Small film and survey crews need to lift a 1.5 kg camera and point it steadily over places that a crane cannot reach. They want a heavy-lift camera quadcopter, battery-powered, ordered from a catalogue and delivered complete but for the camera and packs. It travels assembled in a van, flies outdoors in dry weather, and lands on grass or tarmac.

A failed motor or propeller must not drop it: the pilot must still be able to land. The pilot must also see at a glance which way it faces. The camera's back must stay open, so that its screen and card can be reached while it is mounted.

Crews already own six-cell packs of 22.2 V and 10 Ah, each 64 by 165 by 54 mm and 1.3 kg. They also own accessories that clamp on a pair of 12 mm round rails, 155 mm apart. Both must fit.

The maker is a small light-metal shop. It cannot work carbon-fibre laminate, and can pay for two dedicated production tools at most.

| Target | Value |
|---|---|
| Yearly volume | 100 |
| Cost to make, without camera and packs | 6,000 euros at most |
| Camera | 1.5 kg, 1/4-20 screw, centre of mass 45 to 65 mm above its base |
| Take-off mass with camera | 13 kg at most |
| Span over the propellers | 1,650 mm at most |
| Height on the ground | 800 mm at most |
| Hover with camera | 10 minutes at least |
| Pan | endless |
| Tilt | 20° up to straight down |
| Roll correction | 25° each way |
| Camera turning speed | 100°/s, reached in 0.2 s |
| Hard landing | 3 g, all on one side |
| Air temperature | 0 to 40 °C |

The designer's answer:

## What a lost rotor decides

I estimate 9.5 kg ready to fly and 11 kg with the camera. That is 108 N, or 27 N for each of four booms.

Four single rotors could be 26-inch within the span limit, and would need about a third less power. But when one stops, its corner has no lift. So each boom carries two motors back to back. The survivor must hold 27 N, or 32 N at the 13 kg limit, and gives 39 N at its 35 A peak. That is enough to land, not to carry on.

With 18-inch propellers and the motors 1,000 mm apart on the diagonal, the span is 1,457 mm. Neighbouring discs pass 250 mm apart.

## Two packs, not one or three

Treating each pair as one disc of 0.164 m², ideal hover power is 885 W. At half overall efficiency that is 1,770 W, or 80 A. Two packs in parallel, drained by 80%, last 16 Ah / 80 A = 12 minutes. One pack would give about 7, even on the lighter craft. A third would add 1.3 kg and use up most of the mass margin.

## Stiff without carbon

Aluminium 7075 is about as stiff as a general-purpose carbon laminate, though heavier. I use it for tubes and loaded plates, and phenolic laminate for lightly loaded ones.

A boom is a 25 mm tube with a 1 mm wall. Both rotors at peak give 78 N, 355 mm outside the root clamp: 27.7 N m on 435 mm³ is 64 MPa, and the motors rise about 3 mm. A 20 mm tube would be half as stiff, and its 18 mm bore would not pass the 21 mm motor plugs.

The hub is two 1.5 mm plates held 36 mm apart by clamps and webs. One 3 mm plate of the same weight would bend far more. Each boom sits in two split clamps 65 mm apart, and a pin in a notch sets its depth and twist.

## Where the cost aim picks the process

Many structural pieces are flat, so laser or router cuts them without tooling. Milled 6061 blocks and turned posts join them.

The 16 tip clamp halves on each craft make 1,600 a year. That repays one mould, in glass-filled nylon with 1° of draft and cored walls. Two halves are red and mark one front boom. The second tool forms the polycarbonate dome.

Retracting legs would clear the camera's view, but need drives, pivots and locks. Fixed legs keep the cost down.

## Landing on one side

At 13 kg and 3 g, one leg takes 383 N. Each of its two 2.5 mm plates carries 191 N at a lever of 149 mm from the lower bolt, which gives about 40 MPa.

The skid is worse. With 191 N on each foot, 171 mm outside the clamp, a 14 by 1 mm tube sees 263 MPa, about half the yield of 7075. On flat ground the skid clamps, 6.5 mm up, touch down before the full load is reached, and limit this.

Milled brackets lead the load through webs into both hub plates.

## A camera with nothing behind it

A roll motor on the roll axis would stand behind the camera and block its screen. Instead the camera hangs in an arch of two plates, each with a curved slot of 138 mm radius. Four ball bearings carry the slots' outer flanks. Four more, on eccentric posts, press the inner flanks and remove the play. The slots' ends stop roll at 30°.

A track has no shaft to drive, so a small motor turns a 20-tooth pinion against a sector of a 240-tooth circle: 0.07 N m × 12 × 0.9 ≈ 0.75 N m. A second, sprung sector takes out the backlash.

Pan and tilt are driven directly by 0.5 N m torque motors, which have no gear play. Each shaft runs in a 6805 and a 6803 bearing.

The brief asks for 8.7 rad/s². With estimated masses and radii of gyration:

- Tilt: 2.0 kg at 70 mm needs 0.09 N m.
- Roll: 2.8 kg at 110 mm needs 0.30 N m, plus up to 0.15 for imbalance.
- Pan: 3.3 kg at 110 mm needs 0.35 N m.

The tray slides 11 mm each way sideways, and slots in the cradle arms give 32 mm of height. The camera is balanced by hand, so the motors do not hold its weight.

## Packs, rails and rubber

The two rails hang from the hub in rubber grommets. A tray clamped to them carries the packs, 54 mm high in a 62.5 mm bay. The gimbal hangs below the tray on four rubber mounts, which its weight presses.

Spare straps travel in the van. Hung on the cage, they could reach a rotor whenever someone forgot to roll them up.

The flight electronics stand on four soft silicone balls. With 6 N/mm under 0.18 kg they ring at 29 Hz, well below the rotors' 67 Hz in hover.

## Current, leads and the compass

Eight motors at peak draw 280 A, or 140 A through each 150 A battery plug if the packs share evenly, which has to be measured. Phase wires run inside the booms, and each tip cap hoods their turn into the motors. A slip ring carries supply and commands past the endless pan; its motor turns with the carriage, so no motor phase crosses the ring.

The compass stands on a mast, 260 mm above the power board. Under the dome it would be about 50 mm away.

Motors, propellers, controllers, bearings, slip ring, connectors and rubber parts are bought.

## Building and repairing it

The lower hub plate is fitted out first. The root bolts then stand up through it as pilots for the clamps and upper plate. Booms arrive with motors and wires, slide onto their pins and are clamped. Legs, tray and the bench-built gimbal follow, then electronics, dome, cage and mast. Packs go in next and propellers last.

A tip cap is bedded in silicone, which lets go for a change of motor. Mast and aerial leads plug into the hub's rim, so no lead passes through the dome.

## Check against the brief

- **Volume and tools:** tools met, one mould and one forming tool; the hours for 100 craft have yet to be worked out.
- **Cost:** not costed; it must be priced against the 6,000 euros before release. Flat plates, the mould and fixed legs serve it.
- **Camera:** 1/4-20 screw met by 6.6 mm slots; balance over the 45 to 65 mm range to be tested.
- **Take-off mass:** to be weighed. The estimate is 11 kg, but the aluminium could bring it near 12.
- **Span:** met, 1,457 mm against 1,650.
- **Height:** met, 725.5 mm against 800.
- **Hover:** to be tested; 12 minutes estimated, nearer 10.5 at 12 kg.
- **Lost rotor:** to be tested; 39 N against 27, or 32 at the mass limit.
- **Pan, tilt, roll:** pan met, endless; roll met, 30° each way against 25°. Tilt reaches 30° up against 20°, but stops at 90° down. That is met on a level craft; for one leaning back in wind, the arms' arc slots must be longer.
- **Turning speed:** to be tested; the drives are rated for 120°/s. Steadiness is not shown; the gimbal's rubber mounts have to be worked out against the rotors' 67 Hz.
- **Hard landing:** to be tested; the skid is the highest stress I have worked out.
- **Temperature:** to be tested. Motors and hub are open to cooling air, so rain is excluded. Cold packs give less, so hover must be timed at 0 °C too.
- **Packs, open back:** met; two packs take 129 mm of a 133 mm bay, and the arch's 256 mm opening leaves the camera's back free.
- **Rails:** diameter and spacing met. Only 16 mm of each rail stands free in front of its hanger, the packs leave 7 mm beside it further back, and an accessory in front could bar the packs' way in. So both rails run on at the rear, to 100 mm past the gimbal's plug. Whether that is enough for the crews' clamps is to be tested. The lower rear rotors turn nearly level with these rail ends, and their discs are 250 mm apart at the narrowest. So nothing clamped there may reach more than 100 mm to either side of the craft's middle, or a rotor could strike it. This stays open until the crews' accessories are measured; wider ones need shorter rails.
- **Heading mark:** to be tested; the two red clamp halves are only 26 by 42 mm each, so both front booms are anodised red as well. Each shows 300 mm of red tube, and the nose lies between them; this costs a second colour.

One weak spot is unsettled: the fixed legs enter the picture when the camera looks sideways. The buyer must say whether that will do; if not, they have to retract. Another must go. There is no main fuse, because a trip would drop the craft. Each speed controller needs its own fuse, which costs one rotor when it blows, and each pack a larger one. That need is missed: their ratings have to be worked out so that the small one goes first, and either pack's fuse bears all eight rotors alone, and room has to be found for all ten.

The model that follows has no such fuses, and that holds up its release.

design.py (build123d, millimetres) builds the pieces and their assembly, and ends with product, the parts list, where each made piece names the folder of its shop programs. Its other words: bodies: what moves as one, the first standing still; joins: how the copies of a body hold; joints: a tree, each at 0 in the pose drawn; couples: gears, screws, belts and cables; cables: drawn only; order: each copy with the way it comes from, and how far; show: about six seconds of the product at work; yearly: how many are made in a year; spec: the ratings, loads, sizes and flows of such a product; drives: what moves each axis; tools: tool points with their payload; balances: it walks, flies, swims or balances. Part 1 of 3:

FILE: design.py
"""Heavy-lift camera aircraft: four booms, eight rotors in coaxial pairs, a caged dome, ladder legs and a three-axis gimbal."""
import math
from contextlib import contextmanager

from build123d import *


# The nose points to -y. For want of carbon, tubes and the plates that carry load are 7075, which is as stiff, and light plates are phenolic laminate
THIN, THICK = 2, 3  # the two laminate sheets
HUB_T, PLATE_T = 1.5, 2.5  # the two 7075 sheets
TUBE_WALL = 1  # booms, skids and rails
M3_CLEAR, M4_CLEAR = 3.4, 4.5
WASHERS = {3: (7, 3.2, 0.5), 4: (9, 4.3, 0.8)}  # ISO 7089: outside, bore, thickness
BLOCK_T = 6  # milled brackets, webs and clamps
POST_D, STOUT_POST_D = 6, 8  # spacers; rungs and shouldered posts
LARGE_WASHER = (9, 3.2, 0.8)  # ISO 7093 M3
SHAFT_THREAD, BLOCK_THREAD, POST_THREAD, BRACKET_THREAD, RUNG_THREAD = 8.5, 8.5, 9, 12, 11  # depths of the blind threads
RUBBER_GRIP = 0.5  # a rubber bore is so much smaller than its tube

# Hub
BOOM_Z = 460
HUB_R, LOBE_R, LOBE_W = 158, 170, 30
HUB_GAP = 36
HUB_FLOOR, HUB_CEILING = BOOM_Z - HUB_GAP / 2, BOOM_Z + HUB_GAP / 2
HUB_BOTTOM, HUB_TOP = HUB_FLOOR - HUB_T, HUB_CEILING + HUB_T
BOOM_ANGLES = (45, 135, 225, 315)
MARKED_BOOM, FRONT_BOOMS = 225, (225, 315)
ROOT_CLAMP_AT = (75, 140)
ROOT_CLAMP_W, ROOT_CLAMP_T, ROOT_LEAD_IN = 42, 10, 0.8
CLAMP_BOLT_Y = 16.5
CLAMP_SPLIT = 0.4  # left between two halves, so that the bolts squeeze the tube
PIN_D, PIN_L, PIN_FIT = 3, 8, 0.02  # the dowels, and how much under or over their holes are reamed
PIN_TIGHT, PIN_SLIP = round(PIN_D - PIN_FIT, 2), round(PIN_D + PIN_FIT, 2)
WEB_BOLT_X, WEB_Y, WEB_END = (98, 140), 45, 6
HUB_SPACER_R, HUB_SPACER_ANGLES = 143, (67.5, 112.5, 247.5, 292.5)
SOCKET_R, SOCKET_ANGLES, SOCKET_SCREW, SOCKET_FLANGE = 147, (-28, 28), 17.5, 5
SOCKET_BODY, SOCKET_UP, SOCKET_DOWN, SOCKET_PITCH, PLUG_H = (25, 13), 10, 7, 12, 15  # the 150 A pack connectors
LEAD_HOLE, LEAD_GROMMET_L = 8, 9  # every lead's hole takes the same grommet
CONNECTORS = {"Aerial": (5, 7, 11), "Puck": (7, 9, 22), "Gimbal": (9, 11, 28)}  # the panel sockets in the hub's rim: thread, nut across flats, length of the plug
CONNECTOR_R, AERIAL_SOCKET_Y, CONNECTOR_FRONT, CONNECTOR_TAIL = 143.5, 12, 5, 3

# Booms and motor mounts
MOTOR_R = 500
BOOM_D, BOOM_START, BOOM_L = 25, 69, 460
NOTCH_L, NOTCH_W = ROOT_CLAMP_AT[0] - BOOM_START, PIN_D + 0.1
MOUNT_HALF = BOOM_START + BOOM_L - MOTOR_R
MOUNT_W, MOUNT_BOLT_X = 43, 23.5
TIP_CLAMP_L, TIP_CLAMP_W, TIP_CLAMP_H, TIP_CLAMP_WALL, DRAFT = 26, 42, 17, 2, 1  # wall and draft
PEG_D, PEG_H = 4, 1.3  # each saddle has a peg in a hole of the boom, which sets the motors upright and keeps them so
MOTOR_Z = TIP_CLAMP_H + PLATE_T
CAP_L, CAP_W, CAP_H, CAP_WALL = 10, 30, 52, 1.5
MOTOR_D, MOTOR_H, MOTOR_BASE_H, STATOR_D = 48, 40, 6, 41
MOTOR_PCD = 25  # the usual motor base: four M3 on a 25 circle
PROP_R, PROP_PITCH, PROP_HUB_H = 228.5, 155, 7  # 18 x 6.1 inch
PROP_SCREW, PROP_PILOT = 6, 4  # the usual propeller seat: two M3, 12 apart, about a 4 pilot
PROP_CAP_D = 20
BLADE = ((8, 19, 5), (30, 24, 5), (54, 37, 4.5), (80, 44, 4), (110, 41, 3.4), (142, 35, 2.8), (174, 28, 2.2), (204, 21, 1.7), (PROP_R, 13, 1.2))  # radius, chord, thickness
UPPER_PROP_ANGLES, LOWER_PROP_ANGLES = (40, 135, 46, 143), (29, 125, 54, 132)

# Dome, cage and mast
DOME_R, DOME_DROP, DOME_SHEET = 135, 24, 1.5  # a spherical cap, its centre DOME_DROP under the rim
DOME_LIP_R, DOME_TAB_W = 137, 14
RIB_CENTRE, RIB_INNER, RIB_OUTER = (8, -DOME_DROP), 145, 163
RIB_GAP, CAGE_H, RIB_HEAD_R = 10, 132, 38
RIB_MID = (RIB_INNER + RIB_OUTER) / 2
RIB_TIE_ANGLE, AERIAL_SEATS = 41, ((29, 0), (57, 45))  # angle along the rib, and the aerial's rise
RIB_SLOTS = ((15, 24), (33.5, 36.5), (45.5, 52.5), (61.5, 66))
RIB_BLOCK_L, RIB_BLOCK_H, RIB_BLOCK_PITCH = 18, 9, 9
FOOT_SCREW_R, HEAD_SCREW_R, CROWN_R = 153.5, 44, 58
MAST_D, MAST_L = 6, 83
MAST_SOCKET_D, MAST_NECK_D, MAST_SOCKET_H = 20, 11, 16
MAST_FLOOR, MAST_PIN_R, MAST_PIN_OUT, MAST_LOCK_Z, MAST_FLAT = 3.5, 7.5, 3.5, 11.5, (6, 0.6)  # dowels, and set screws on flats (length, depth), give the compass its heading
PUCK_D, PUCK_H, PUCK_THREAD, AERIAL_L, AERIAL_STUD = 78, 16, 6, 55, 11
STRAP_W, STRAP_T = 20, 1.2

# Landing gear
SKID_X, SKID_D, SKID_L, FOOT_D, FOOT_L = 298, 14, 450, 20, 18
SKID_Z, SOLE_W = 16, 18  # the feet have soles, which keep the clamps 6.5 off the ground; the skids sag 1.3 at rest
LEG_TOP, LEG_KNEE, LEG_FOOT = (112, 410), (205, 270), (SKID_X, SKID_Z)
LEG_TOP_W, LEG_KNEE_W, LEG_FOOT_W = 42, 40, 22
RUNG_L = 2 * (WEB_Y - BLOCK_T / 2 - PLATE_T)
RUNG_AT, LEG_BOLT_AT = (0.25, 0.43, 0.61, 0.79), (0.01, 0.14)  # shares of the leg's length
BRACKET = ((92, HUB_BOTTOM), (92, 406), (138, 340), (166, 360), (146, 398), (146, HUB_BOTTOM))
BRACKET_WINDOWS = (((104, 434), (104, 417), (134, 417), (134, 434)), ((114, 388), (134, 359), (150, 374), (137, 400), (127, 400)))
SKID_CLAMP_HOLES, SKID_CLAMP_L, SKID_CLAMP_LEAN = (23, 43), 50, 10
CLAMP_TAIL_W, CLAMP_WALL, CLAMP_SLIT, CLAMP_LUG_H, CLAMP_LUG_TOP = 12, 2.5, 2.4, 16, 9  # the pinch clamps of skids and rails

# Payload rails and packs
RAIL_D, RAIL_X, RAIL_Z, RAIL_L, RAIL_REAR = 12, 77.5, 420, 370, 250  # the usual payload rails: 12 tubes, 155 apart; accessories clamp on behind the gimbal's plug
HANGER_Y, HANGER_W, HANGER_FLANGE, HANGER_T, HANGER_BEND = 102, 22, 18, 2.5, 2.5
HANGER_SCREW = (6, 12.5)
GROMMET_HOLE, GROMMET_FLANGE, COLLAR_D, COLLAR_W = 16, 2, 25, 6
TRAY_TOP, TRAY_W, TRAY_L, TRAY_CLAMP_Y = 375, 168, 200, 65  # the bay is 133 wide and 62.5 high, with only blunt screw heads over it
PACK_X, PACK = 32.5, (64, 165, 54)
PACK_LEAD_X, BALANCE_PLUG, BALANCE_PLUG_Z = 20, (8, 5, 20), 6

# Electronics
VOLTS, MOTOR_AMPS = 22.2, 35  # six lithium polymer cells; one rotor's peak current
PACK_WIRE, MOTOR_WIRE = 6.5, 3.2  # 8 AWG and 14 AWG, over the silicone
BOARD_W, BOARD_T, BOARD_LIFT, BOARD_SCREW_R = 104, 2, 5, 44
BOARD_TOP = HUB_FLOOR + BOARD_LIFT + BOARD_T
ESC, ESC_AT = (55, 26, 10), (103.5, 15)
PHASE_PLUG, PHASE_TONGUE, PHASE_PITCH = (21, 8, 10), (18.5, 6, 6), 6  # an MR60 plug: width, height, length
ESC_PAD_X, ESC_PAD_Y = 46, (6, 14.8)  # plus, minus
PACK_PADS, PACK_PAD, PACK_PAD_HOLE = ((21, 6), (21, 20)), (22, 11), 4.6  # plus, minus; mirrored for the other pack
BRANCH_PADS = {"regulator": (-8, 30), "gimbal": (8, 30), "telemetry": (0, -34)}
AVIONICS_W, AVIONICS_MOUNT_R = 132, 58
DAMPER_D, DAMPER_H, DAMPER_HOLE, DAMPER_WALL, DAMPER_LIP = 14, 15, 6.5, 1, 1.5  # four of 1.5 N/mm under 0.18 kg ring at 29 Hz, and pass a quarter of the rotors' 67 Hz
BUFFER_D, BUFFER_H, BUFFER_PLATE, BUFFER_STUD = 15, 15, 1.5, 10

# Gimbal; its sizes are from the point where its three axes cross
GIMBAL_Z = 155
PAN, ROLL, TILT = -10, 4.5, 6
ROLL_RANGE, TILT_RANGE = 30, (-30, 90)
STANDOFF_AT, STANDOFF_L, ISOLATOR_AT = (74, 52), 30, 50
RING_TOP = TRAY_TOP - THICK - STANDOFF_L
GIMBAL_PLATE_Z = RING_TOP + BUFFER_H
ARCH_TOP, ARCH_HALF, ARCH_SHOULDER, ARCH_END = 156, 166, 66, 35
ARCH_INNER_HALF, ARCH_INNER_TOP, ARCH_INNER_R = 128, 90, 54
ARCH_TRUSS = (((6, 126), (20, 99), (33, 122)), ((41, 96), (77, 96), (39, 120)), ((108, 115), (116, 81), (139, 91)), ((120, 76), (132, 53), (142, 86)), ((136, 50), (156, 68), (146, 83)))
TRACK_R, TRACK_W, ROLLER_D, ROLLER_W, ROLLER_FLANGE = 138, 9.6, 9, 4, 0.8
ROLLER_ANGLE, COUNTER_ANGLE, ECCENTRIC = 15, 9.5, 0.4  # rollers on the slot's outer flank, counter-rollers on its inner one, and their throw
SHIM_T = 0.5  # chosen at assembly, so that every roller's flange bears on its arch plate
CARRIAGE_GAP, PAN_BLOCK_W, PAN_BLOCK_SCREW_X = 36, 76, 14
ARCH_GAP = CARRIAGE_GAP + 2 * (PLATE_T + LARGE_WASHER[2] + SHIM_T + ROLLER_FLANGE)
JOURNAL_D, JOURNAL_PLAY = 6, 0.06  # the ends of the shouldered posts
MODULE, PINION_TEETH, SECTOR_TEETH, BACKLASH = 1, 20, 240, 0.08
PINION_Z = MODULE * (PINION_TEETH + SECTOR_TEETH) / 2
PINION_HUB_D, PINION_HUB_H, PINION_FACE = 14, 5, 8
SECTOR_T, SECTOR_CHORD, SECTOR_HALF, SECTOR_SCREW, SECTOR_LIFT = 4, 91, 68, (35, 98), 6
SECTOR_FLOAT = 0.1  # a second sector rides loose on the first, and a spring turns it against the other flank of the pinion's teeth
SPRING_D, SPRING_WIRE, SPRING_COILS, SPRING_FREE, SPRING_L, SPRING_Z = 4.5, 0.6, 10, 23, 16, 104  # 13 N, against 10.6 from the roll motor's peak
ROLL_MOTOR_D, ROLL_MOTOR_H, ROLL_MOTOR_PCD, ROLL_SHAFT_D = 35, 22, 19, 4
TILT_MOUNT_X, TILT_MOUNT_R, TILT_MOUNT_SCREWS = 157, 37, (47, 55)
TILT_MOUNT_PINS, PIN_DEPTH, PIN_OUT = (40, 62), 7, 1.8  # dowels square the mounts to the arch, and centre drives and idler
CLIP_AT, CLIP_D, CLIP_T, CLIP_W, CLIP_H = (135, 42), {1: 5, -1: 3}, 1.2, 10, 2.6  # the lead clips on the rear arch plate, right and left
ARM_HUB_R, BAR, BAR_Y, BAR_Z, BLOCK_L = 29, 10, (-56, 18), -47, 39
BALANCE = (-70, -38)  # the bar's travel in the arms suits cameras centred 38 to 74 over their base
CAMERA_TRAY = ((-106, -72), (106, -72), (106, 26), (62, 64), (-62, 64), (-106, 26))
CAMERA_SLOT_PITCH, CAMERA_SLOT_OUTER, CAMERA_SLOT_W, CAMERA_SLOT_Y = 15, 48, 6.6, ((-35, 11), (31, 51))  # two rows of slots for the 1/4-20 camera screw
TRAY_SCREW_X, TRAY_SLIDE, TRAY_SHIFT = 88, 11, -5  # the tray slides sideways, and is set so that the camera balances the tilt drive
CAMERA_X, CAMERA_YZ = TRAY_SHIFT - CAMERA_SLOT_PITCH, (4, 9)  # where the camera's centre balances cradle and arch

# Direct drive of pan and tilt, along z from its cover's outer face
DRIVE_D, DRIVE_FLANGE_D, DRIVE_PCD, DRIVE_SCREW_ANGLE, DRIVE_L = 63, 72, 66.5, 22.5, 35.5
COVER_T, COVER_STEP, FLANGE_T, DRIVE_FLOOR = 2, 1.2, 7, 2
STACK_D, STACK_BORE, STACK_Z, STACK_L, ROTOR_BORE, WINDING_H = 60, 43, 11, 10, 33, 4.5
MAIN_BEARING, MAIN_BEARING_Z = (25, 37, 7), 26.5  # 6805
REAR_BEARING, REAR_BEARING_Z = (17, 26, 5), 2  # 6803
BOND_GAP = 0.03  # for retaining compound round the outer rings, which a press would pinch
MAIN_JOURNAL_R, REAR_JOURNAL_R = ((size[0] + 0.01) / 2 for size in (MAIN_BEARING, REAR_BEARING))  # m5; the inner rings also stand against shoulders
REAR_FLOAT = 0.3  # the rear ring finds its own depth before its compound sets, so no tolerance loads the balls
SHAFT_SHOULDER_D, DISC_SEAT_D, SLIP_RING_BORE, CABLE_BORE, OUTPUT_PCD = 28.5, 19.5, 13, 8, 17
SPIGOT_D, SPIGOT_H, SPIGOT_PLAY = 11, 2, 0.04  # centres the plate on a shaft's end
LEAD_R, SLIP_RING_SCREW, SLIP_RING_FLANGE = 25, 12, 2.5
IDLER_D, IDLER_PCD = 52, 45
STOP_PIN_D, STOP_PIN_L, STOP_PIN_DEPTH, STOP_PIN_HOLE = 4, 12, 8.5, 10
ARM_X = TILT_MOUNT_X - DRIVE_L - PLATE_T
CARRIAGE_TOP = GIMBAL_PLATE_Z - DRIVE_L - GIMBAL_Z

LOW = (Align.CENTER, Align.CENTER, Align.MIN)
HIGH = (Align.CENTER, Align.CENTER, Align.MAX)
X, Y, Z = Vector(1, 0, 0), Vector(0, 1, 0), Vector(0, 0, 1)


# ---------------------------------------------------------------- small helpers

def polar(r, angle, centre=(0, 0)):
    return centre[0] + r * math.cos(math.radians(angle)), centre[1] + r * math.sin(math.radians(angle))


def four(x, y):
    return [(x, y), (-x, y), (-x, -y), (x, -y)]


def circle_of(d, count=4, start=45):
    return [polar(d / 2, start + 360 * k / count) for k in range(count)]


def turned(points, angles):
    return [tuple(Vector(p).rotate(Axis.Z, a))[:2] for a in angles for p in points]


def rounded(points, radius):
    """A polygon with round corners."""
    ahead = sum(a[0] * b[1] - a[1] * b[0] for a, b in zip(points, [*points[1:], points[0]])) > 0
    with BuildSketch() as shape:
        Polygon(*(points if ahead else points[::-1]), align=None)
        fillet(shape.vertices(), radius)
    return shape.sketch


def discs(points, d):
    with BuildSketch() as shape:
        with Locations(*points):
            Circle(d / 2)
    return shape.sketch


def arc_slot(radius, start, end, width, centre=(0, 0)):
    with BuildSketch() as shape:
        SlotArc(Edge.make_three_point_arc(*(polar(radius, a, centre) for a in (start, (start + end) / 2, end))), width)
    return shape.sketch


def half_section(points):
    """The section of a turned piece, from (radius, z) points."""
    with BuildSketch(Plane.XZ) as shape:
        Polygon(*points, align=None)
    return shape.sketch


def facing(point, way):
    """A place at that point whose z looks along way."""
    return Plane(Vector(point), z_dir=Vector(way)).location


def tapped(depth, d=3, pitch=0.5):
    """The room of a blind tapped hole below z = 0: thread, run-out and drill point."""
    core, end = (d - pitch) / 2, depth + 3 * pitch
    with BuildPart() as room:
        revolve(half_section([(0, 0), (0, -end - 0.6 * core), (core, -end), (core, -depth), (d / 2, -depth), (d / 2, 0)]), Axis.Z)
    return room.part


def sleeve(outside, bore, length, start=0):
    with BuildPart() as tube:
        with BuildSketch(Plane.XY.offset(start)):
            Circle(outside / 2)
            Circle(bore / 2, mode=Mode.SUBTRACT)
        extrude(amount=length)
    return tube.part


def seated_ring(outside, bore, length, start, seat_d):
    """A ring with both edges of its seat broken, so that it clears the corner of a shoulder."""
    with BuildPart() as ring:
        add(sleeve(outside, bore, length, start))
        chamfer(ring.edges().filter_by(GeomType.CIRCLE).filter_by(lambda e: abs(2 * e.radius - seat_d) < 0.1), 0.3)
    return ring.part


def gear_outline(teeth, first, last):
    """Involute teeth first to last, tooth 0 on +x; less than a whole wheel is closed through the centre."""
    pitch_r = MODULE * teeth / 2
    base_r, root_r, tip_r = pitch_r * math.cos(math.radians(20)), pitch_r - 1.25 * MODULE, pitch_r + MODULE
    involute = lambda r: math.tan(math.acos(base_r / r)) - math.acos(base_r / r)
    half = lambda r: math.degrees((math.pi * MODULE / 2 - BACKLASH) / (2 * pitch_r) + involute(pitch_r) - involute(max(r, base_r)))
    step = 360 / teeth
    with BuildSketch() as wheel:
        with BuildLine():
            for k in range(first, last + 1):
                up, down = ([polar(r, k * step + side * half(r)) for r in (root_r, pitch_r, tip_r)] for side in (-1, 1))
                ThreePointArc(*up)
                Line(up[2], down[2])
                ThreePointArc(*down[::-1])
                Line(down[0], polar(root_r, (k + 1) * step - half(root_r)))
            if last - first + 1 < teeth:
                Polyline(polar(root_r, (last + 1) * step - half(root_r)), (0, 0), polar(root_r, first * step - half(root_r)))
        make_face()
    return wheel.sketch


# ---------------------------------------------------------------- hub

ROOT_BOLTS = turned([(r, side * CLAMP_BOLT_Y) for r in ROOT_CLAMP_AT for side in (1, -1)], BOOM_ANGLES)
WEB_BOLTS = [p for x in WEB_BOLT_X for p in four(x, WEB_Y)]
HUB_SPACERS = [polar(HUB_SPACER_R, a) for a in HUB_SPACER_ANGLES]
HANGER_SCREWS = [p for side in (1, -1) for p in four(RAIL_X + side * HANGER_SCREW[0], HANGER_Y - HANGER_SCREW[1])]
BOARD_SCREWS = circle_of(2 * BOARD_SCREW_R)
AVIONICS_MOUNTS = circle_of(2 * AVIONICS_MOUNT_R, start=0)
RIB_ANGLES = range(0, 360, 45)
CONNECTORS_AT = {"Aerial": four(CONNECTOR_R, AERIAL_SOCKET_Y), "Puck": [(0, -CONNECTOR_R)], "Gimbal": [(0, CONNECTOR_R)]}


def connector_holes(kind):
    return discs(CONNECTORS_AT[kind], CONNECTORS[kind][0] + 0.2)


def hub_outline():
    """Round, with a lobe under each rib, and the holes that both plates share."""
    with BuildSketch() as plate:
        Circle(HUB_R)
        with PolarLocations(LOBE_R - LOBE_W / 2, len(RIB_ANGLES)):
            RectangleRounded(LOBE_W, LOBE_W, 6)
        fillet(plate.vertices().filter_by(lambda v: abs(math.hypot(v.X, v.Y) - HUB_R) < 0.01 and abs(v.Y) > 1), 4)
        add(discs(ROOT_BOLTS + WEB_BOLTS + HUB_SPACERS, M3_CLEAR), mode=Mode.SUBTRACT)
    return plate.sketch


def make_lower_hub_plate():
    with BuildPart() as plate:
        with BuildSketch():
            add(hub_outline())
            add(discs(HANGER_SCREWS + BOARD_SCREWS, M3_CLEAR), mode=Mode.SUBTRACT)
            add(connector_holes("Gimbal"), mode=Mode.SUBTRACT)
            Circle(36, mode=Mode.SUBTRACT)
            with PolarLocations(0, 4):  # air for the speed controllers
                with Locations((ESC_AT[0] + 4, ESC_AT[1]), (ESC_AT[0] + 4, -ESC_AT[1])):
                    SlotOverall(40, 14, mode=Mode.SUBTRACT)
                with Locations((63, 0)):
                    RectangleRounded(30, 50, 6, mode=Mode.SUBTRACT)
            with PolarLocations(96, 4, 45):
                RectangleRounded(20, 30, 6, mode=Mode.SUBTRACT)
            for sx, sy in four(1, 1):
                add(rounded([(sx * x, sy * y) for x, y in ((33, 72), (58, 86), (58, 122), (33, 130))], 6), mode=Mode.SUBTRACT)
        extrude(amount=HUB_T)
    return plate.part


def make_upper_hub_plate():
    notch = 2 * (HUB_R - SOCKET_R) + SOCKET_BODY[1] + 0.6
    with BuildPart() as plate:
        with BuildSketch():
            add(hub_outline())
            add(discs([polar(FOOT_SCREW_R, a) for a in RIB_ANGLES], M3_CLEAR), mode=Mode.SUBTRACT)
            add(discs(AVIONICS_MOUNTS, DAMPER_HOLE), mode=Mode.SUBTRACT)
            add([connector_holes("Aerial"), connector_holes("Puck")], mode=Mode.SUBTRACT)
            Circle(42, mode=Mode.SUBTRACT)
            with PolarLocations(0, 4):  # windows for air and wires
                add(rounded([(70, -24), (124, -38), (124, 38), (70, 24)], 6), mode=Mode.SUBTRACT)
            with PolarLocations(107, 4, 45):
                RectangleRounded(42, 38, 6, mode=Mode.SUBTRACT)
            for angle in SOCKET_ANGLES:  # open to the rim, so that a socket slides in on its leads
                with Locations(Rot(0, 0, angle) * Pos(HUB_R, 0)):
                    RectangleRounded(notch, SOCKET_BODY[0] + 0.6, 2, mode=Mode.SUBTRACT)
            add(discs(turned([(SOCKET_R, SOCKET_SCREW), (SOCKET_R, -SOCKET_SCREW)], SOCKET_ANGLES), M3_CLEAR), mode=Mode.SUBTRACT)
        extrude(amount=HUB_T)
    return plate.part


def make_root_clamp_half():
    """The boom slides in from +z, and the back, at +y, lies on a hub plate."""
    with BuildPart() as half:
        with BuildSketch() as face:
            with Locations((0, CLAMP_SPLIT / 2)):
                Rectangle(ROOT_CLAMP_W, (HUB_GAP - CLAMP_SPLIT) / 2, align=(Align.CENTER, Align.MIN))
            Circle(BOOM_D / 2, mode=Mode.SUBTRACT)
            fillet(face.vertices().filter_by(lambda v: abs(v.X) < BOOM_D), 0.8)  # so that the mouth can't score the tube
        extrude(amount=ROOT_CLAMP_T)
        with Locations((0, 0, ROOT_CLAMP_T)):
            Cone(BOOM_D / 2 - ROOT_LEAD_IN, BOOM_D / 2 + ROOT_LEAD_IN, 2 * ROOT_LEAD_IN, align=HIGH, mode=Mode.SUBTRACT)
        with Locations(*(facing((x, HUB_GAP / 2, ROOT_CLAMP_T / 2), Y) for x in (CLAMP_BOLT_Y, -CLAMP_BOLT_Y))):
            Hole(M3_CLEAR / 2)
        with Locations(facing((0, HUB_GAP / 2, ROOT_CLAMP_T / 2), Y)):
            Hole(PIN_TIGHT / 2)
    return half.part


def make_hub_web():
    """Stands between the hub plates over a leg bracket, and leads the leg's moment into both."""
    pitch = WEB_BOLT_X[1] - WEB_BOLT_X[0]
    with BuildPart() as web:
        with BuildSketch():
            Rectangle(pitch + 2 * WEB_END, HUB_GAP)
            RectangleRounded(pitch - 2 * WEB_END, HUB_GAP - 12, 7, mode=Mode.SUBTRACT)
        extrude(amount=BLOCK_T)
        with Locations(*(facing((x, HUB_GAP / 2, BLOCK_T / 2), Y) for x in (pitch / 2, -pitch / 2))):
            Hole(M3_CLEAR / 2)
    return web.part


def post(length, d=POST_D, thread=(POST_THREAD, 3, 0.5)):
    """A round spacer, tapped at both ends."""
    with BuildPart() as bar:
        Cylinder(d / 2, length, align=LOW)
        chamfer(bar.edges().filter_by(GeomType.CIRCLE), 0.3)
        with Locations(facing((0, 0, length), Z), facing((0, 0, 0), -Z)):
            add(tapped(*thread), mode=Mode.SUBTRACT)
    return bar.part


def make_hub_spacer():
    return post(HUB_GAP)


# ---------------------------------------------------------------- booms

TIP_CLAMP_X = MOUNT_HALF - TIP_CLAMP_L / 2
PEG_HOLES = [(MOTOR_R - BOOM_START + side * TIP_CLAMP_X, 0) for side in (1, -1)]


def make_boom():
    with BuildPart() as boom:
        with BuildSketch(Plane.YZ):
            Circle(BOOM_D / 2)
            Circle(BOOM_D / 2 - TUBE_WALL, mode=Mode.SUBTRACT)
        extrude(amount=BOOM_L)
        with BuildSketch():  # the notch that seats on the locating pin
            SlotCenterToCenter(2 * NOTCH_L, NOTCH_W)
        extrude(amount=-BOOM_D, mode=Mode.SUBTRACT)
        extrude(discs(PEG_HOLES, PEG_D), amount=BOOM_D, both=True, mode=Mode.SUBTRACT)
    return boom.part


TIP_BOLT_X = MOUNT_BOLT_X - TIP_CLAMP_X


def make_tip_clamp_half():
    """A moulded saddle along x, cored out from the side that the motor plate covers."""
    low, wall = CLAMP_SPLIT / 2, TIP_CLAMP_WALL
    bolts = [(TIP_BOLT_X, CLAMP_BOLT_Y), (TIP_BOLT_X, -CLAMP_BOLT_Y)]
    with BuildPart() as pocket:
        with BuildSketch(Plane.XY.offset(low + wall)):
            RectangleRounded(TIP_CLAMP_L - 2 * wall - 1, TIP_CLAMP_W - 2 * wall - 1, 1.5)
        extrude(amount=TIP_CLAMP_H, taper=-DRAFT)
        Cylinder(BOOM_D / 2 + wall, TIP_CLAMP_L, rotation=(0, 90, 0), mode=Mode.SUBTRACT)
        with BuildSketch():  # a post round each bolt, in the corner of saddle and walls
            with Locations(*((x - 3.6, y) for x, y in bolts)):
                RectangleRounded(12, 10, 2, align=(Align.MIN, Align.CENTER))
        extrude(amount=2 * TIP_CLAMP_H, taper=DRAFT, mode=Mode.SUBTRACT)
        fillet(pocket.edges().filter_by(lambda e: e.bounding_box().max.Z < TIP_CLAMP_H), 0.6)
    with BuildPart() as half:
        with BuildSketch(Plane.XY.offset(low)):
            RectangleRounded(TIP_CLAMP_L, TIP_CLAMP_W, 3)
        extrude(amount=TIP_CLAMP_H - low, taper=DRAFT)
        Cylinder(BOOM_D / 2, 2 * TIP_CLAMP_L, rotation=(0, 90, 0), mode=Mode.SUBTRACT)
        add(pocket.part, mode=Mode.SUBTRACT)
        with Locations((0, 0, BOOM_D / 2 - PEG_H)):
            Cone(PEG_D / 2 - 0.1, PEG_D / 2 - 0.03, PEG_H + 0.2, align=LOW)
        with Locations(*bolts):
            Cone(M3_CLEAR / 2 - 0.1, M3_CLEAR / 2 + 0.1, TIP_CLAMP_H, align=LOW, mode=Mode.SUBTRACT)
    return half.part


def make_motor_plate():
    with BuildPart() as plate:
        with BuildSketch():
            RectangleRounded(2 * MOUNT_HALF, MOUNT_W, 4)
            Circle(5.5, mode=Mode.SUBTRACT)  # room for the shaft's clip
            add(discs(four(MOUNT_BOLT_X, CLAMP_BOLT_Y), M3_CLEAR), mode=Mode.SUBTRACT)
        extrude(amount=PLATE_T)
        with Locations(*((x, y, PLATE_T) for x, y in circle_of(MOTOR_PCD))):
            CounterSinkHole(M3_CLEAR / 2, 6.72 / 2, counter_sink_angle=90)  # ISO 10642 M3
    return plate.part


def make_tip_cap():
    """Hoods the phase wires where they turn into the boom. It slips over them, and its two tongues are bedded in the bore."""
    bore = BOOM_D - 2 * TUBE_WALL
    with BuildPart() as cap:
        with BuildSketch(Plane.XZ):
            add(rounded([(-CAP_L, -CAP_H / 2), (CAP_L, -CAP_H / 2), (CAP_L, CAP_H / 2), (-CAP_L, CAP_H / 2)], 7))
            split(bisect_by=Plane.YZ)
        extrude(amount=CAP_W / 2, both=True)
        with BuildSketch(Plane.XZ):
            RectangleRounded(2 * (CAP_L - CAP_WALL), CAP_H - 2 * CAP_WALL, 7 - CAP_WALL)
            split(bisect_by=Plane.YZ.offset(CAP_WALL))
        extrude(amount=CAP_W / 2 - CAP_WALL, both=True, mode=Mode.SUBTRACT)
        with BuildSketch(Plane.YZ):
            Circle(bore / 2 - 0.25)
        extrude(amount=-10)
        chamfer(cap.edges().group_by(Axis.X)[0], 0.5)
        with BuildSketch(Plane.YZ.offset(CAP_WALL)):
            Circle(bore / 2 - CAP_WALL)
            Rectangle(12, CAP_H - 2 * CAP_WALL)  # the wires' slot
        extrude(amount=-12, mode=Mode.SUBTRACT)
    return cap.part


def make_motor_base():
    with BuildPart() as base:
        with BuildSketch():
            Circle(STATOR_D / 2 + 1)
            with PolarLocations(STATOR_D / 2 + 1, 4):
                Circle(6, mode=Mode.SUBTRACT)  # air inlets; the leads leave by one of them
        extrude(amount=MOTOR_BASE_H)
        Cylinder(9, MOTOR_H - 7, align=LOW)
        Cylinder(6.5, MOTOR_H, align=LOW, mode=Mode.SUBTRACT)
        extrude(discs(circle_of(MOTOR_PCD), 3), amount=MOTOR_BASE_H, mode=Mode.SUBTRACT)
    return base.part


def make_motor_stator():
    """24 wound teeth."""
    with BuildPart() as stator:
        add(sleeve(STATOR_D, 18, 20, 10))
        add(sleeve(STATOR_D - 3, 24, 25, 7.5))
        with PolarLocations(STATOR_D / 2 - 4, 24):
            Box(10, 1, MOTOR_H, align=LOW, mode=Mode.SUBTRACT)
    return stator.part


def make_motor_bearings():
    """Two 695 shielded bearings, one at each end of the base's tube."""
    with BuildPart() as pair:
        for z in (0, MOTOR_H - 11):
            add(sleeve(13, 5.04, 4, z))
    return pair.part


def make_motor_bell():
    r, top = MOTOR_D / 2, MOTOR_H
    with BuildPart() as bell:
        revolve(half_section([(0, -2), (4, -2), (4, -0.1), (2.5, -0.1), (2.5, top - 6.9), (10, top - 6.9), (10, top - 3.5), (r - 4, top - 5), (r - 1.4, top - 7), (r - 1.4, 30),
                              (STATOR_D / 2 + 0.3, 30), (STATOR_D / 2 + 0.3, 10), (r - 1.4, 10), (r - 1.4, MOTOR_BASE_H + 0.5), (r, MOTOR_BASE_H + 0.5), (r, top - 6), (r - 3, top - 3),
                              (11, top - 1.2), (10, top), (PROP_PILOT / 2, top), (PROP_PILOT / 2, top + 5), (0, top + 5)]), Axis.Z)
        with BuildSketch(Plane.XY.offset(top - 6)):
            with PolarLocations(0, 5):  # air windows between five spokes
                add(rounded([(11.5, -4), (19, -8), (19, 8), (11.5, 4)], 2))
        extrude(amount=6, mode=Mode.SUBTRACT)
        with Locations((PROP_SCREW, 0, top), (-PROP_SCREW, 0, top)):
            Hole(1.5, 6.5)
    return bell.part


def propeller(hand):
    """Two twisted blades on a hub, thrusting toward +z; hand 1 turns anticlockwise seen from there."""
    root, full = BLADE[0][0], BLADE[2][0]
    sections = []
    for r, chord, thick in BLADE:
        twist = math.degrees(math.atan(PROP_PITCH / (2 * math.pi * max(r, full)))) * min(1, (r - root) / (full - root))
        nose, tail = hand * (0.4 * chord + 2), -hand * (0.6 * chord - 2)
        with BuildSketch(Plane.YZ.offset(r).rotated((hand * twist, 0, 0))) as foil:
            with BuildLine():
                ThreePointArc((nose, 0), (0, 0.6 * thick), (tail, 0))
                ThreePointArc((tail, 0), (0, -0.4 * thick), (nose, 0))
            make_face()
        sections.append(foil.sketch)
    with BuildPart() as blade:
        loft(sections)
    with BuildPart() as prop:
        Cylinder(14, PROP_HUB_H)
        for angle in (0, 180):
            add(blade.part.rotate(Axis.Z, angle))
        Hole(PROP_PILOT / 2 + 0.02)
        with Locations((PROP_SCREW, 0), (-PROP_SCREW, 0)):
            Hole(1.6)
    return prop.part


def make_anticlockwise_propeller():
    return propeller(1)


def make_clockwise_propeller():
    return propeller(-1)


def make_propeller_cap():
    with BuildPart() as cap:
        with BuildSketch():
            Circle(PROP_CAP_D / 2)
            add(discs([(PROP_SCREW, 0), (-PROP_SCREW, 0)], M3_CLEAR), mode=Mode.SUBTRACT)
        extrude(amount=THIN)
    return cap.part


# ---------------------------------------------------------------- dome, cage and mast

DOME_WALL = 1  # what the sheet thins to


def make_dome():
    with BuildPart() as dome:
        with BuildSketch():
            Circle(DOME_LIP_R)
            with Locations(*(Rot(0, 0, a) * Pos(HUB_SPACER_R - DOME_TAB_W / 2, 0) for a in HUB_SPACER_ANGLES)):
                SlotCenterToCenter(DOME_TAB_W, DOME_TAB_W)
        extrude(amount=DOME_WALL)
        with Locations((0, 0, -DOME_DROP)):
            Sphere(DOME_R)
            Sphere(DOME_R - DOME_WALL, mode=Mode.SUBTRACT)
        split(bisect_by=Plane.XY)
        extrude(discs(HUB_SPACERS, M3_CLEAR), amount=DOME_WALL, mode=Mode.SUBTRACT)
    return dome.part


RIB_FOOT_BOLT = (FOOT_SCREW_R + RIB_BLOCK_PITCH, RIB_BLOCK_H / 2)
RIB_HEAD_BOLT = (HEAD_SCREW_R + RIB_BLOCK_PITCH, CAGE_H - RIB_BLOCK_H / 2)
RIB_TIE = polar(RIB_MID, RIB_TIE_ANGLE, RIB_CENTRE)
AERIAL_BOLTS = [polar(RIB_MID, angle, RIB_CENTRE) for angle, _ in AERIAL_SEATS]


def make_cage_rib():
    """x is the distance from the hub's axis, y the height over its upper plate."""
    with BuildPart() as rib:
        with BuildSketch():
            with Locations(RIB_CENTRE):
                Circle(RIB_OUTER)
                Circle(RIB_INNER, mode=Mode.SUBTRACT)
            with Locations((RIB_HEAD_R, 0)):
                Rectangle(RIB_OUTER, CAGE_H, align=Align.MIN, mode=Mode.INTERSECT)
            add(discs([RIB_FOOT_BOLT, RIB_HEAD_BOLT, RIB_TIE, *AERIAL_BOLTS], M3_CLEAR), mode=Mode.SUBTRACT)
            for start, end in RIB_SLOTS:
                add(arc_slot(RIB_MID, start, end, 6, RIB_CENTRE), mode=Mode.SUBTRACT)
        extrude(amount=THIN)
    return rib.part


def make_rib_block():
    """Lies between twin ribs on a bolt along z; its tapped hole, along y, takes a plate's screw or an aerial."""
    with BuildPart() as block:
        with BuildSketch():
            with Locations((-RIB_BLOCK_PITCH / 2, 0)):
                RectangleRounded(RIB_BLOCK_L, RIB_BLOCK_H, 1)
            Circle(M3_CLEAR / 2, mode=Mode.SUBTRACT)
        extrude(amount=RIB_GAP)
        with Locations(facing((-RIB_BLOCK_PITCH, RIB_BLOCK_H / 2, RIB_GAP / 2), Y)):
            Hole(1.5)
    return block.part


def make_crown_plate():
    with BuildPart() as crown:
        with BuildSketch():
            Circle(CROWN_R)
            Circle(10, mode=Mode.SUBTRACT)
            add(discs([polar(HEAD_SCREW_R, a) for a in RIB_ANGLES], M3_CLEAR), mode=Mode.SUBTRACT)
            add(discs([(0, MAST_PIN_R - HEAD_SCREW_R)], PIN_D + 0.05), mode=Mode.SUBTRACT)
            with PolarLocations(25, len(RIB_ANGLES), 22.5):
                SlotOverall(18, 8, mode=Mode.SUBTRACT)
        extrude(amount=THIN)
    return crown.part


MAST_SEAT = MAST_FLOOR + 3  # the mast stands on the head of the socket's screw
MAST_FLATS = (MAST_LOCK_Z - MAST_SEAT, MAST_L - MAST_LOCK_Z + MAST_SEAT)


def make_mast():
    with BuildPart() as mast:
        Cylinder(MAST_D / 2, MAST_L, align=LOW)
        with Locations(*((0, MAST_D / 2, z) for z in MAST_FLATS)):
            Box(MAST_D, 2 * MAST_FLAT[1], MAST_FLAT[0], mode=Mode.SUBTRACT)
    return mast.part


MAST_SOCKET = [(MAST_SOCKET_D / 2, 0), (MAST_SOCKET_D / 2, 2.5), (MAST_NECK_D / 2, 7), (MAST_NECK_D / 2, MAST_SOCKET_H - 0.5), (MAST_NECK_D / 2 - 0.5, MAST_SOCKET_H)]


def make_mast_socket():
    """The mast's foot and, turned over, the puck's seat."""
    with BuildPart() as socket:
        revolve(half_section([(0, 0), *MAST_SOCKET, (0, MAST_SOCKET_H)]), Axis.Z)
        Hole(M3_CLEAR / 2)
        with Locations((0, 0, MAST_SOCKET_H)):
            Hole(MAST_D / 2 + 0.05, MAST_SOCKET_H - MAST_FLOOR)
        with Locations((0, MAST_PIN_R, 0)):
            Hole(PIN_TIGHT / 2)
        with Locations(facing((0, 0, MAST_LOCK_Z), Y)):
            Cylinder(1.5, MAST_NECK_D, align=LOW, mode=Mode.SUBTRACT)
    return socket.part


def make_satellite_puck():
    r = PUCK_D / 2
    with BuildPart() as puck:
        with BuildSketch(Plane.XZ):
            with BuildLine():
                Polyline((0, PUCK_H), (0, 0), (r - 12, 0), (r, 5), (r, 7))
                ThreePointArc((r, 7), (r / 2, PUCK_H - 2), (0, PUCK_H))
            make_face()
        revolve(axis=Axis.Z)
        extrude(discs([(0, 0)], 3) + discs([(0, MAST_PIN_R)], PIN_D + 0.05), amount=PUCK_THREAD, mode=Mode.SUBTRACT)  # its M3 insert and locating hole
    return puck.part


def make_aerial():
    with BuildPart() as whip:
        revolve(half_section([(0, -AERIAL_STUD), (1.5, -AERIAL_STUD), (1.5, 0), (3.5, 0), (3.5, 10), (2.5, 14), (1.6, AERIAL_L), (0, AERIAL_L)]), Axis.Z)
    return whip.part


# ---------------------------------------------------------------- landing gear, drawn in x and height

LEG_LINE = Edge.make_three_point_arc(LEG_TOP, LEG_KNEE, LEG_FOOT)
RUNGS = [tuple(LEG_LINE @ share)[:2] for share in RUNG_AT]
LEG_BOLTS = [tuple(LEG_LINE @ share)[:2] for share in LEG_BOLT_AT]
SKID_BOLTS = [polar(along, 90 + SKID_CLAMP_LEAN, LEG_FOOT) for along in SKID_CLAMP_HOLES]


def make_leg_plate():
    stations = [(LEG_TOP, LEG_LINE % 0, LEG_TOP_W), (LEG_LINE @ 0.4, LEG_LINE % 0.4, LEG_KNEE_W), (SKID_BOLTS[0], LEG_LINE % 0.95, LEG_FOOT_W)]
    outer, inner = ([Vector(at) + way.rotate(Axis.Z, turn) * width / 2 for at, way, width in stations] for turn in (90, -90))
    with BuildPart() as leg:
        with BuildSketch():
            with BuildLine():
                ThreePointArc(*outer)
                ThreePointArc(*inner)
                for end, out in ((0, -1), (2, 1)):
                    at, way, width = stations[end]
                    ThreePointArc(outer[end], Vector(at) + way * out * width * 0.42, inner[end])
            make_face()
            add(discs(SKID_BOLTS, M3_CLEAR), mode=Mode.SUBTRACT)
            add(discs(RUNGS + LEG_BOLTS, M4_CLEAR), mode=Mode.SUBTRACT)
        extrude(amount=PLATE_T, dir=Z)
    return leg.part


def make_leg_bracket():
    with BuildPart() as bracket:
        with BuildSketch() as face:
            Polygon(*BRACKET, align=None)
            fillet(face.vertices().filter_by(lambda v: v.Y < HUB_BOTTOM - 1), 8)
            add(discs(LEG_BOLTS, M4_CLEAR), mode=Mode.SUBTRACT)
            for window in BRACKET_WINDOWS:
                add(rounded(list(window), 4), mode=Mode.SUBTRACT)
        extrude(amount=BLOCK_T)
        with Locations(*(facing((x, HUB_BOTTOM, BLOCK_T / 2), Y) for x in WEB_BOLT_X)):
            add(tapped(BRACKET_THREAD), mode=Mode.SUBTRACT)
    return bracket.part


RUNG = (RUNG_L, STOUT_POST_D, (RUNG_THREAD, 4, 0.7))


def make_rung():
    return post(*RUNG)


def pinch_x(bore):
    return bore / 2 + 5.5


def clamp_outline(bore, length, holes, d):
    """An eye on a tail along +y, with a lug for the pinch screw beside the tail."""
    with BuildSketch() as face:
        Circle(bore / 2 + CLAMP_WALL)
        Rectangle(CLAMP_TAIL_W, length, align=(Align.CENTER, Align.MIN))
        with Locations((0, CLAMP_LUG_TOP)):
            Rectangle(pinch_x(bore) + 3, CLAMP_LUG_H, align=(Align.MIN, Align.MAX))
        fillet(face.vertices().filter_by(lambda v: abs(v.Y) > 1 and 1 < abs(v.X) < pinch_x(bore) and v.Y < length - 1), 2.2)
        Circle(bore / 2, mode=Mode.SUBTRACT)
        add(discs([(0, y) for y in holes], d), mode=Mode.SUBTRACT)
    return face.sketch


def pinch_clamp(bore, *tail):
    with BuildPart() as clamp:
        with BuildSketch():
            add(clamp_outline(bore, *tail))
            Rectangle(2 * bore, CLAMP_SLIT, align=(Align.MIN, Align.CENTER), mode=Mode.SUBTRACT)
        extrude(amount=BLOCK_T)
        with Locations(facing((pinch_x(bore), CLAMP_LUG_TOP, BLOCK_T / 2), Y)):
            Cylinder(1.5, CLAMP_LUG_H + 1, align=HIGH, mode=Mode.SUBTRACT)
            Cylinder(M3_CLEAR / 2, CLAMP_LUG_TOP, align=HIGH, mode=Mode.SUBTRACT)
    return clamp.part


SKID_CLAMP = (SKID_D, SKID_CLAMP_L, SKID_CLAMP_HOLES, 3)


def make_skid_clamp():
    return pinch_clamp(*SKID_CLAMP)


def make_skid():
    return sleeve(SKID_D, SKID_D - 2 * TUBE_WALL, SKID_L)


def make_skid_foot():
    """A cap over the skid's end, with its sole toward -y."""
    with BuildPart() as foot:
        with BuildSketch(Plane.XY.offset(3)):
            Circle(FOOT_D / 2)
            RectangleRounded(SOLE_W, SKID_Z, 4, align=(Align.CENTER, Align.MAX))
        extrude(amount=-FOOT_L)
        Cylinder((SKID_D - RUBBER_GRIP) / 2, FOOT_L, align=HIGH, mode=Mode.SUBTRACT)
        fillet(foot.edges().group_by(Axis.Z)[-1], 2)
    return foot.part


# ---------------------------------------------------------------- rails and packs

HANGER_DROP = HUB_BOTTOM - RAIL_Z


def make_rail_hanger():
    """An angle: the flange lies on z = 0 toward -y, and the web, with the grommet's hole, rises at y = 0."""
    t = HANGER_T
    with BuildPart() as hanger:
        with BuildSketch(Plane.YZ) as side:
            Polygon((0, 0), (0, HANGER_DROP), (-t, HANGER_DROP), (-t, t), (-HANGER_FLANGE, t), (-HANGER_FLANGE, 0), align=None)
            fillet(side.vertices().sort_by_distance((0, 0, 0))[0], HANGER_BEND + t)
            fillet(side.vertices().sort_by_distance((-t, t, 0))[0], HANGER_BEND)
        extrude(amount=HANGER_W / 2, both=True)
        with BuildSketch(Plane.XZ):
            with Locations((0, HANGER_DROP)):
                Circle(HANGER_W / 2)
        extrude(amount=t)
        with Locations(facing((0, 0, HANGER_DROP), Y)):
            Hole(GROMMET_HOLE / 2)
        with Locations(*((side * HANGER_SCREW[0], -HANGER_SCREW[1], t) for side in (1, -1))):
            Hole(M3_CLEAR / 2)
    return hanger.part


def make_grommet():
    with BuildPart() as grommet:
        with Locations((0, 0, GROMMET_FLANGE / 2), (0, 0, -HANGER_T - GROMMET_FLANGE / 2)):
            Cylinder(10.5, GROMMET_FLANGE)
        fillet(grommet.edges(), 0.8)
        Cylinder(GROMMET_HOLE / 2, HANGER_T, align=HIGH)
        Hole(RAIL_D / 2)
    return grommet.part


def make_cable_grommet():
    with BuildPart() as grommet:
        Cylinder((LEAD_HOLE + RUBBER_GRIP) / 2, LEAD_GROMMET_L, align=HIGH)
        chamfer(grommet.edges().group_by(Axis.Z)[0], 0.6)
        Cylinder(5.25, 1, align=LOW)
        Hole(3)
    return grommet.part


def make_rail_collar():
    """One on each side of a rear grommet, out of the packs' way, so that the rail can't walk. Its screw is drawn as one with it"""
    with BuildPart() as collar:
        add(sleeve(COLLAR_D, RAIL_D, COLLAR_W))
        Box(COLLAR_D, 1.2, COLLAR_W, align=(Align.MIN, Align.CENTER, Align.MIN), mode=Mode.SUBTRACT)
        with Locations(facing(((COLLAR_D + RAIL_D) / 4, -4, COLLAR_W / 2), -Y)):
            Cylinder(2.8, COLLAR_D, align=LOW, mode=Mode.SUBTRACT)
            Cylinder(2.75, 3, align=LOW)
            Cylinder(1.5, 8, align=HIGH)
    return collar.part


def make_rail():
    return sleeve(RAIL_D, RAIL_D - 2 * TUBE_WALL, RAIL_L)


TRAY_CLAMP_L = RAIL_Z - TRAY_TOP
TRAY_CLAMP = (RAIL_D, TRAY_CLAMP_L, (15, 24), 6)  # lightened by two holes


def make_tray_clamp():
    with BuildPart() as clamp:
        add(pinch_clamp(*TRAY_CLAMP))
        with Locations(facing((0, TRAY_CLAMP_L, BLOCK_T / 2), Y)):
            add(tapped(BLOCK_THREAD), mode=Mode.SUBTRACT)
    return clamp.part


def make_battery_tray():
    with BuildPart() as tray:
        with BuildSketch():
            RectangleRounded(TRAY_W, TRAY_L, 10)
            add(discs(four(RAIL_X, TRAY_CLAMP_Y) + four(*STANDOFF_AT), M3_CLEAR), mode=Mode.SUBTRACT)
            with Locations(*four(PACK_X, PACK[1] / 2 + 2)):  # for the straps
                RectangleRounded(STRAP_W + 4, 4.4, 1.8, mode=Mode.SUBTRACT)
            with Locations(*four(PACK_X, 19)):
                RectangleRounded(46, 26, 6, mode=Mode.SUBTRACT)
            with Locations(*four(PACK_X - 7, 57)):  # shorter, so that the tray shields the packs from the gimbal's studs
                RectangleRounded(32, 26, 6, mode=Mode.SUBTRACT)
        extrude(amount=THICK)
    return tray.part


def make_battery_pack():
    with BuildPart() as pack:
        Box(*PACK, align=LOW)
        fillet(pack.edges(), 3)
    return pack.part


def make_balance_plug():
    """On the pack's seven-core charging lead, stowed against its end."""
    with BuildPart() as plug:
        Box(*BALANCE_PLUG, align=(Align.CENTER, Align.MIN, Align.MIN))
        with Locations((0, BALANCE_PLUG[1], BALANCE_PLUG[2] / 2)):
            Box(BALANCE_PLUG[0] / 2, 1.6, BALANCE_PLUG[2] - 4, mode=Mode.SUBTRACT)
    return plug.part


def make_pack_strap():
    """Runs lengthwise round a pack and under the tray."""
    with BuildPart() as strap:
        with BuildSketch(Plane.YZ):
            with Locations((0, (PACK[2] - THICK) / 2)):
                RectangleRounded(PACK[1] + 2 * STRAP_T, PACK[2] + THICK + 2 * STRAP_T, STRAP_T + 0.1)
                Rectangle(PACK[1], PACK[2] + THICK, mode=Mode.SUBTRACT)
        extrude(amount=STRAP_W / 2, both=True)
    return strap.part


# ---------------------------------------------------------------- electronics

PACK_HOLES = [[(x, side * y) for x, y in PACK_PADS] for side in (1, -1)]  # pairs of plated holes that the heavy leads are soldered into
ESC_HOLES = [turned([(ESC_PAD_X, side * y) for y in ESC_PAD_Y], [angle]) for angle in range(0, 360, 90) for side in (1, -1)]


def make_distribution_board():
    with BuildPart() as board:
        with BuildSketch():
            RegularPolygon(BOARD_W / 2, 8, major_radius=False, rotation=22.5)
            add(discs(BOARD_SCREWS, 3.2), mode=Mode.SUBTRACT)
            add(discs(sum(PACK_HOLES, []), PACK_PAD_HOLE), mode=Mode.SUBTRACT)
            add(discs(sum(ESC_HOLES, []), 3), mode=Mode.SUBTRACT)
        extrude(amount=BOARD_T)
    return board.part


def make_speed_controller():
    with BuildPart() as esc:
        Box(*ESC, align=LOW)
        fillet(esc.edges().filter_by(Axis.X), 2)
        with Locations((5, 0, ESC[2])):
            with GridLocations(0, 3.4, 1, 6):  # the heat sink's grooves
                Box(34, 1.6, 3, mode=Mode.SUBTRACT)
        with BuildSketch(Plane.YZ.offset(ESC[0] / 2)):  # the socket of the phases
            with Locations((0, ESC[2] / 2)):
                SlotOverall(*PHASE_TONGUE[:2])
        extrude(amount=-PHASE_TONGUE[2], mode=Mode.SUBTRACT)
    return esc.part


def make_phase_plug():
    """On a motor's three leads; it passes through the boom."""
    with BuildPart() as plug:
        with BuildSketch(Plane.YZ):
            SlotOverall(*PHASE_PLUG[:2])
        extrude(amount=PHASE_PLUG[2])
        with BuildSketch(Plane.YZ):
            SlotOverall(PHASE_TONGUE[0] + 0.04, PHASE_TONGUE[1] + 0.04)
        extrude(amount=-PHASE_TONGUE[2])
    return plug.part


def case(length, width, height):
    """A bought electronic unit, with a row of sockets sunk in its +x end."""
    with BuildPart() as unit:
        with BuildSketch():
            RectangleRounded(length, width, 3)
        extrude(amount=height)
        chamfer(unit.edges().group_by(Axis.Z)[-1], 1)
        with Locations((length / 2, 0, height / 2)):
            Box(2, width - 8, height - 5, mode=Mode.SUBTRACT)
    return unit.part


FLIGHT_CONTROLLER, REGULATOR, RECEIVER, GIMBAL_CONTROLLER, SENSOR = (54, 40, 16), (40, 20, 11), (38, 20, 9), (60, 28, 10), (22, 18, 9)
RECEIVER_X, REGULATOR_Y, WIRE_SLOT_Y = 40, 42, -42


def make_flight_controller():
    return case(*FLIGHT_CONTROLLER)


def make_regulator():
    return case(*REGULATOR)


def make_receiver():
    return case(*RECEIVER)

def make_gimbal_controller():
    return case(*GIMBAL_CONTROLLER)


def make_inertial_sensor():
    return case(*SENSOR)


def make_avionics_plate():
    with BuildPart() as plate:
        with BuildSketch():
            add(rounded([polar(AVIONICS_W / 2 / math.cos(math.pi / 8), 22.5 + 45 * k) for k in range(8)], 10))
            add(discs(AVIONICS_MOUNTS, DAMPER_HOLE), mode=Mode.SUBTRACT)
            with Locations((0, WIRE_SLOT_Y + 4)):
                RectangleRounded(44, 16, 5, mode=Mode.SUBTRACT)
            add(discs([(-30, 36), (30, 36)], 14), mode=Mode.SUBTRACT)
        extrude(amount=THIN)
    return plate.part


def make_damper_ball():
    """A hollow silicone ball, whose two necks button into the upper hub plate and the avionics plate."""
    neck, lip, top = DAMPER_HOLE / 2, DAMPER_HOLE / 2 + DAMPER_LIP, DAMPER_H + THIN
    bore = neck - DAMPER_WALL
    with BuildPart() as ball:
        with BuildSketch(Plane.XZ):
            with BuildLine():
                Polyline((lip, 1), (lip, 0), (neck, 0), (neck, -HUB_T), (lip, -HUB_T), (neck, -HUB_T - DAMPER_LIP), (bore, -HUB_T - DAMPER_LIP), (bore, 1), (lip - 1.3, 1))
                ThreePointArc((lip - 1.3, 1), (DAMPER_D / 2 - DAMPER_WALL, DAMPER_H / 2), (lip - 1.3, DAMPER_H - 1))
                Polyline((lip - 1.3, DAMPER_H - 1), (bore, DAMPER_H - 1), (bore, top + DAMPER_LIP), (neck, top + DAMPER_LIP), (lip, top), (neck, top), (neck, DAMPER_H), (lip, DAMPER_H), (lip, DAMPER_H - 1))
                ThreePointArc((lip, DAMPER_H - 1), (DAMPER_D / 2, DAMPER_H / 2), (lip, 1))
            make_face()
        revolve(axis=Axis.Z)
    return ball.part


def make_panel_socket(kind):
    """Goes through a hub plate from inside; z = 0 is the plate's outer face."""
    d, flats, _ = CONNECTORS[kind]
    with BuildPart() as socket:
        with Locations((0, 0, CONNECTOR_FRONT)):
            Cylinder(d / 2, CONNECTOR_FRONT + HUB_T + CONNECTOR_TAIL, align=HIGH)
            Hole(d / 2 - 0.8, CONNECTOR_FRONT)
        with Locations((0, 0, -HUB_T)):
            Cylinder(flats / 2, 1.5, align=HIGH)
    return socket.part


def make_socket_nut(kind):
    d, flats, _ = CONNECTORS[kind]
    with BuildPart() as nut:
        with BuildSketch():
            RegularPolygon(flats / 2, 6, major_radius=False)
            Circle(d / 2, mode=Mode.SUBTRACT)
        extrude(amount=2)
    return nut.part


def make_lead_plug(kind):
    d, _, length = CONNECTORS[kind]
    r, nose = d / 2, d / 2 - 0.78
    with BuildPart() as plug:
        revolve(half_section([(0, 0.5 - CONNECTOR_FRONT), (nose, 0.5 - CONNECTOR_FRONT), (nose, 0), (r, 0), (r, 0.6 * length), (0.55 * r, length), (0, length)]), Axis.Z)
    return plug.part


SOCKET_INSERTS = [(SOCKET_SCREW, 0), (-SOCKET_SCREW, 0)]


def make_battery_socket():
    """Its flange, with two M3 inserts, lies under the upper hub plate; z = 0 is the plate's top."""
    with BuildPart() as socket:
        with BuildSketch(Plane.XY.offset(-HUB_T)):
            SlotOverall(2 * SOCKET_SCREW + 8, SOCKET_BODY[1] + 1)
            add(discs(SOCKET_INSERTS, 3), mode=Mode.SUBTRACT)
        extrude(amount=-SOCKET_FLANGE)
        with BuildSketch(Plane.XY.offset(-SOCKET_DOWN)):
            RectangleRounded(*SOCKET_BODY, 2)
        extrude(amount=SOCKET_DOWN + SOCKET_UP)
        with BuildSketch(Plane.XY.offset(SOCKET_UP)):
            RectangleRounded(SOCKET_BODY[0] - 2, SOCKET_BODY[1] - 2, 1.5)
        extrude(amount=-SOCKET_UP, mode=Mode.SUBTRACT)
    return socket.part


def make_battery_plug():
    with BuildPart() as plug:
        with BuildSketch():
            RectangleRounded(SOCKET_BODY[0] + 1, SOCKET_BODY[1] + 1, 2)
        extrude(amount=PLUG_H)
        with BuildSketch():
            RectangleRounded(SOCKET_BODY[0] - 1.96, SOCKET_BODY[1] - 1.96, 1.52)
        extrude(amount=-SOCKET_UP)
    return plug.part


def make_buffer_plate():
    with BuildPart() as plate:
        Cylinder(BUFFER_D / 2 - 0.3, BUFFER_PLATE, align=LOW)
        Cylinder(2, BUFFER_STUD, align=HIGH)
        chamfer(plate.edges().group_by(Axis.Z)[0], 0.5)
    return plate.part


def make_buffer_rubber():
    with BuildPart() as rubber:
        with Locations((0, 0, BUFFER_H / 2)):
            Cylinder(BUFFER_D / 2, BUFFER_H - 2 * BUFFER_PLATE)
    return rubber.part


# ---------------------------------------------------------------- gimbal

def make_isolator_ring():
    with BuildPart() as ring:
        with BuildSketch():
            RectangleRounded(2 * STANDOFF_AT[0] + 14, 2 * STANDOFF_AT[1] + 22, 7)
            RectangleRounded(2 * STANDOFF_AT[0] - 22, DRIVE_FLANGE_D + 4, 20, mode=Mode.SUBTRACT)
            add(discs(four(*STANDOFF_AT), M3_CLEAR), mode=Mode.SUBTRACT)
            add(discs(four(ISOLATOR_AT, ISOLATOR_AT), M4_CLEAR), mode=Mode.SUBTRACT)
        extrude(amount=THICK)
    return ring.part


def make_gimbal_plate():
    """Stands on the rubber mounts, and holds the pan drive's shaft, round which the drive turns."""
    with BuildPart() as plate:
        with BuildSketch() as face:
            for angle in (45, 135):
                SlotCenterToCenter(2 * math.sqrt(2) * ISOLATOR_AT, 28, rotation=angle)
            fillet(face.vertices().filter_by(lambda v: math.hypot(v.X, v.Y) < ISOLATOR_AT), 20)
            add(discs(four(ISOLATOR_AT, ISOLATOR_AT), M4_CLEAR), mode=Mode.SUBTRACT)
            add(discs(circle_of(OUTPUT_PCD), M3_CLEAR), mode=Mode.SUBTRACT)
            Circle(SPIGOT_D / 2, mode=Mode.SUBTRACT)
        extrude(amount=PLATE_T)
    return plate.part


# Sections of the turned pieces as (radius, z), which the lathe programs follow too
LIP_Z = MAIN_BEARING_Z + MAIN_BEARING[2]
SEAT_R, STACK_END = (MAIN_BEARING[1] + BOND_GAP) / 2, STACK_Z + STACK_L
HOUSING_OUTSIDE = [(DRIVE_FLANGE_D / 2, COVER_T), (DRIVE_FLANGE_D / 2, COVER_T + FLANGE_T), (DRIVE_D / 2, COVER_T + FLANGE_T), (DRIVE_D / 2, MAIN_BEARING_Z + DRIVE_FLOOR - 0.5),
                   (DRIVE_D / 2 - 0.5, MAIN_BEARING_Z + DRIVE_FLOOR), (SEAT_R + 2.5, MAIN_BEARING_Z + DRIVE_FLOOR), (SEAT_R + 2.5, LIP_Z + 0.5), (SEAT_R + 2, LIP_Z + 1)]
MAIN_SEAT = [(SEAT_R + 0.3, MAIN_BEARING_Z), (SEAT_R, MAIN_BEARING_Z + 0.3), (SEAT_R, LIP_Z), (SEAT_R - 1.5, LIP_Z), (SEAT_R - 1.5, LIP_Z + 1)]
HOUSING_INSIDE = [(STACK_D / 2 + 0.53, COVER_T), (STACK_D / 2 + 0.03, COVER_T + 0.5), (STACK_D / 2 + 0.03, STACK_END), (STACK_D / 2 - 0.8, STACK_END), (STACK_D / 2 - 0.8, MAIN_BEARING_Z), *MAIN_SEAT]
BOSS_Z, REAR_R = REAR_BEARING_Z + REAR_BEARING[2], (REAR_BEARING[1] + BOND_GAP) / 2
COVER_OUTSIDE = [(DRIVE_FLANGE_D / 2, 0), (DRIVE_FLANGE_D / 2, COVER_T), (STACK_D / 2, COVER_T), (STACK_D / 2, COVER_T + COVER_STEP - 0.3), (STACK_D / 2 - 0.3, COVER_T + COVER_STEP),
                 (REAR_R + 2, COVER_T + COVER_STEP), (REAR_R + 2, BOSS_Z)]
COVER_INSIDE = [(REAR_R + 0.3, BOSS_Z), (REAR_R, BOSS_Z - 0.3), (REAR_R, REAR_BEARING_Z - REAR_FLOAT), (REAR_R - 1.5, REAR_BEARING_Z - REAR_FLOAT), (REAR_R - 1.5, 0)]
ROTOR_Z = (STACK_Z - 2, STACK_END + 2)
SPIGOT_R, SHAFT_END = (SPIGOT_D - SPIGOT_PLAY) / 2, DRIVE_L + SPIGOT_H
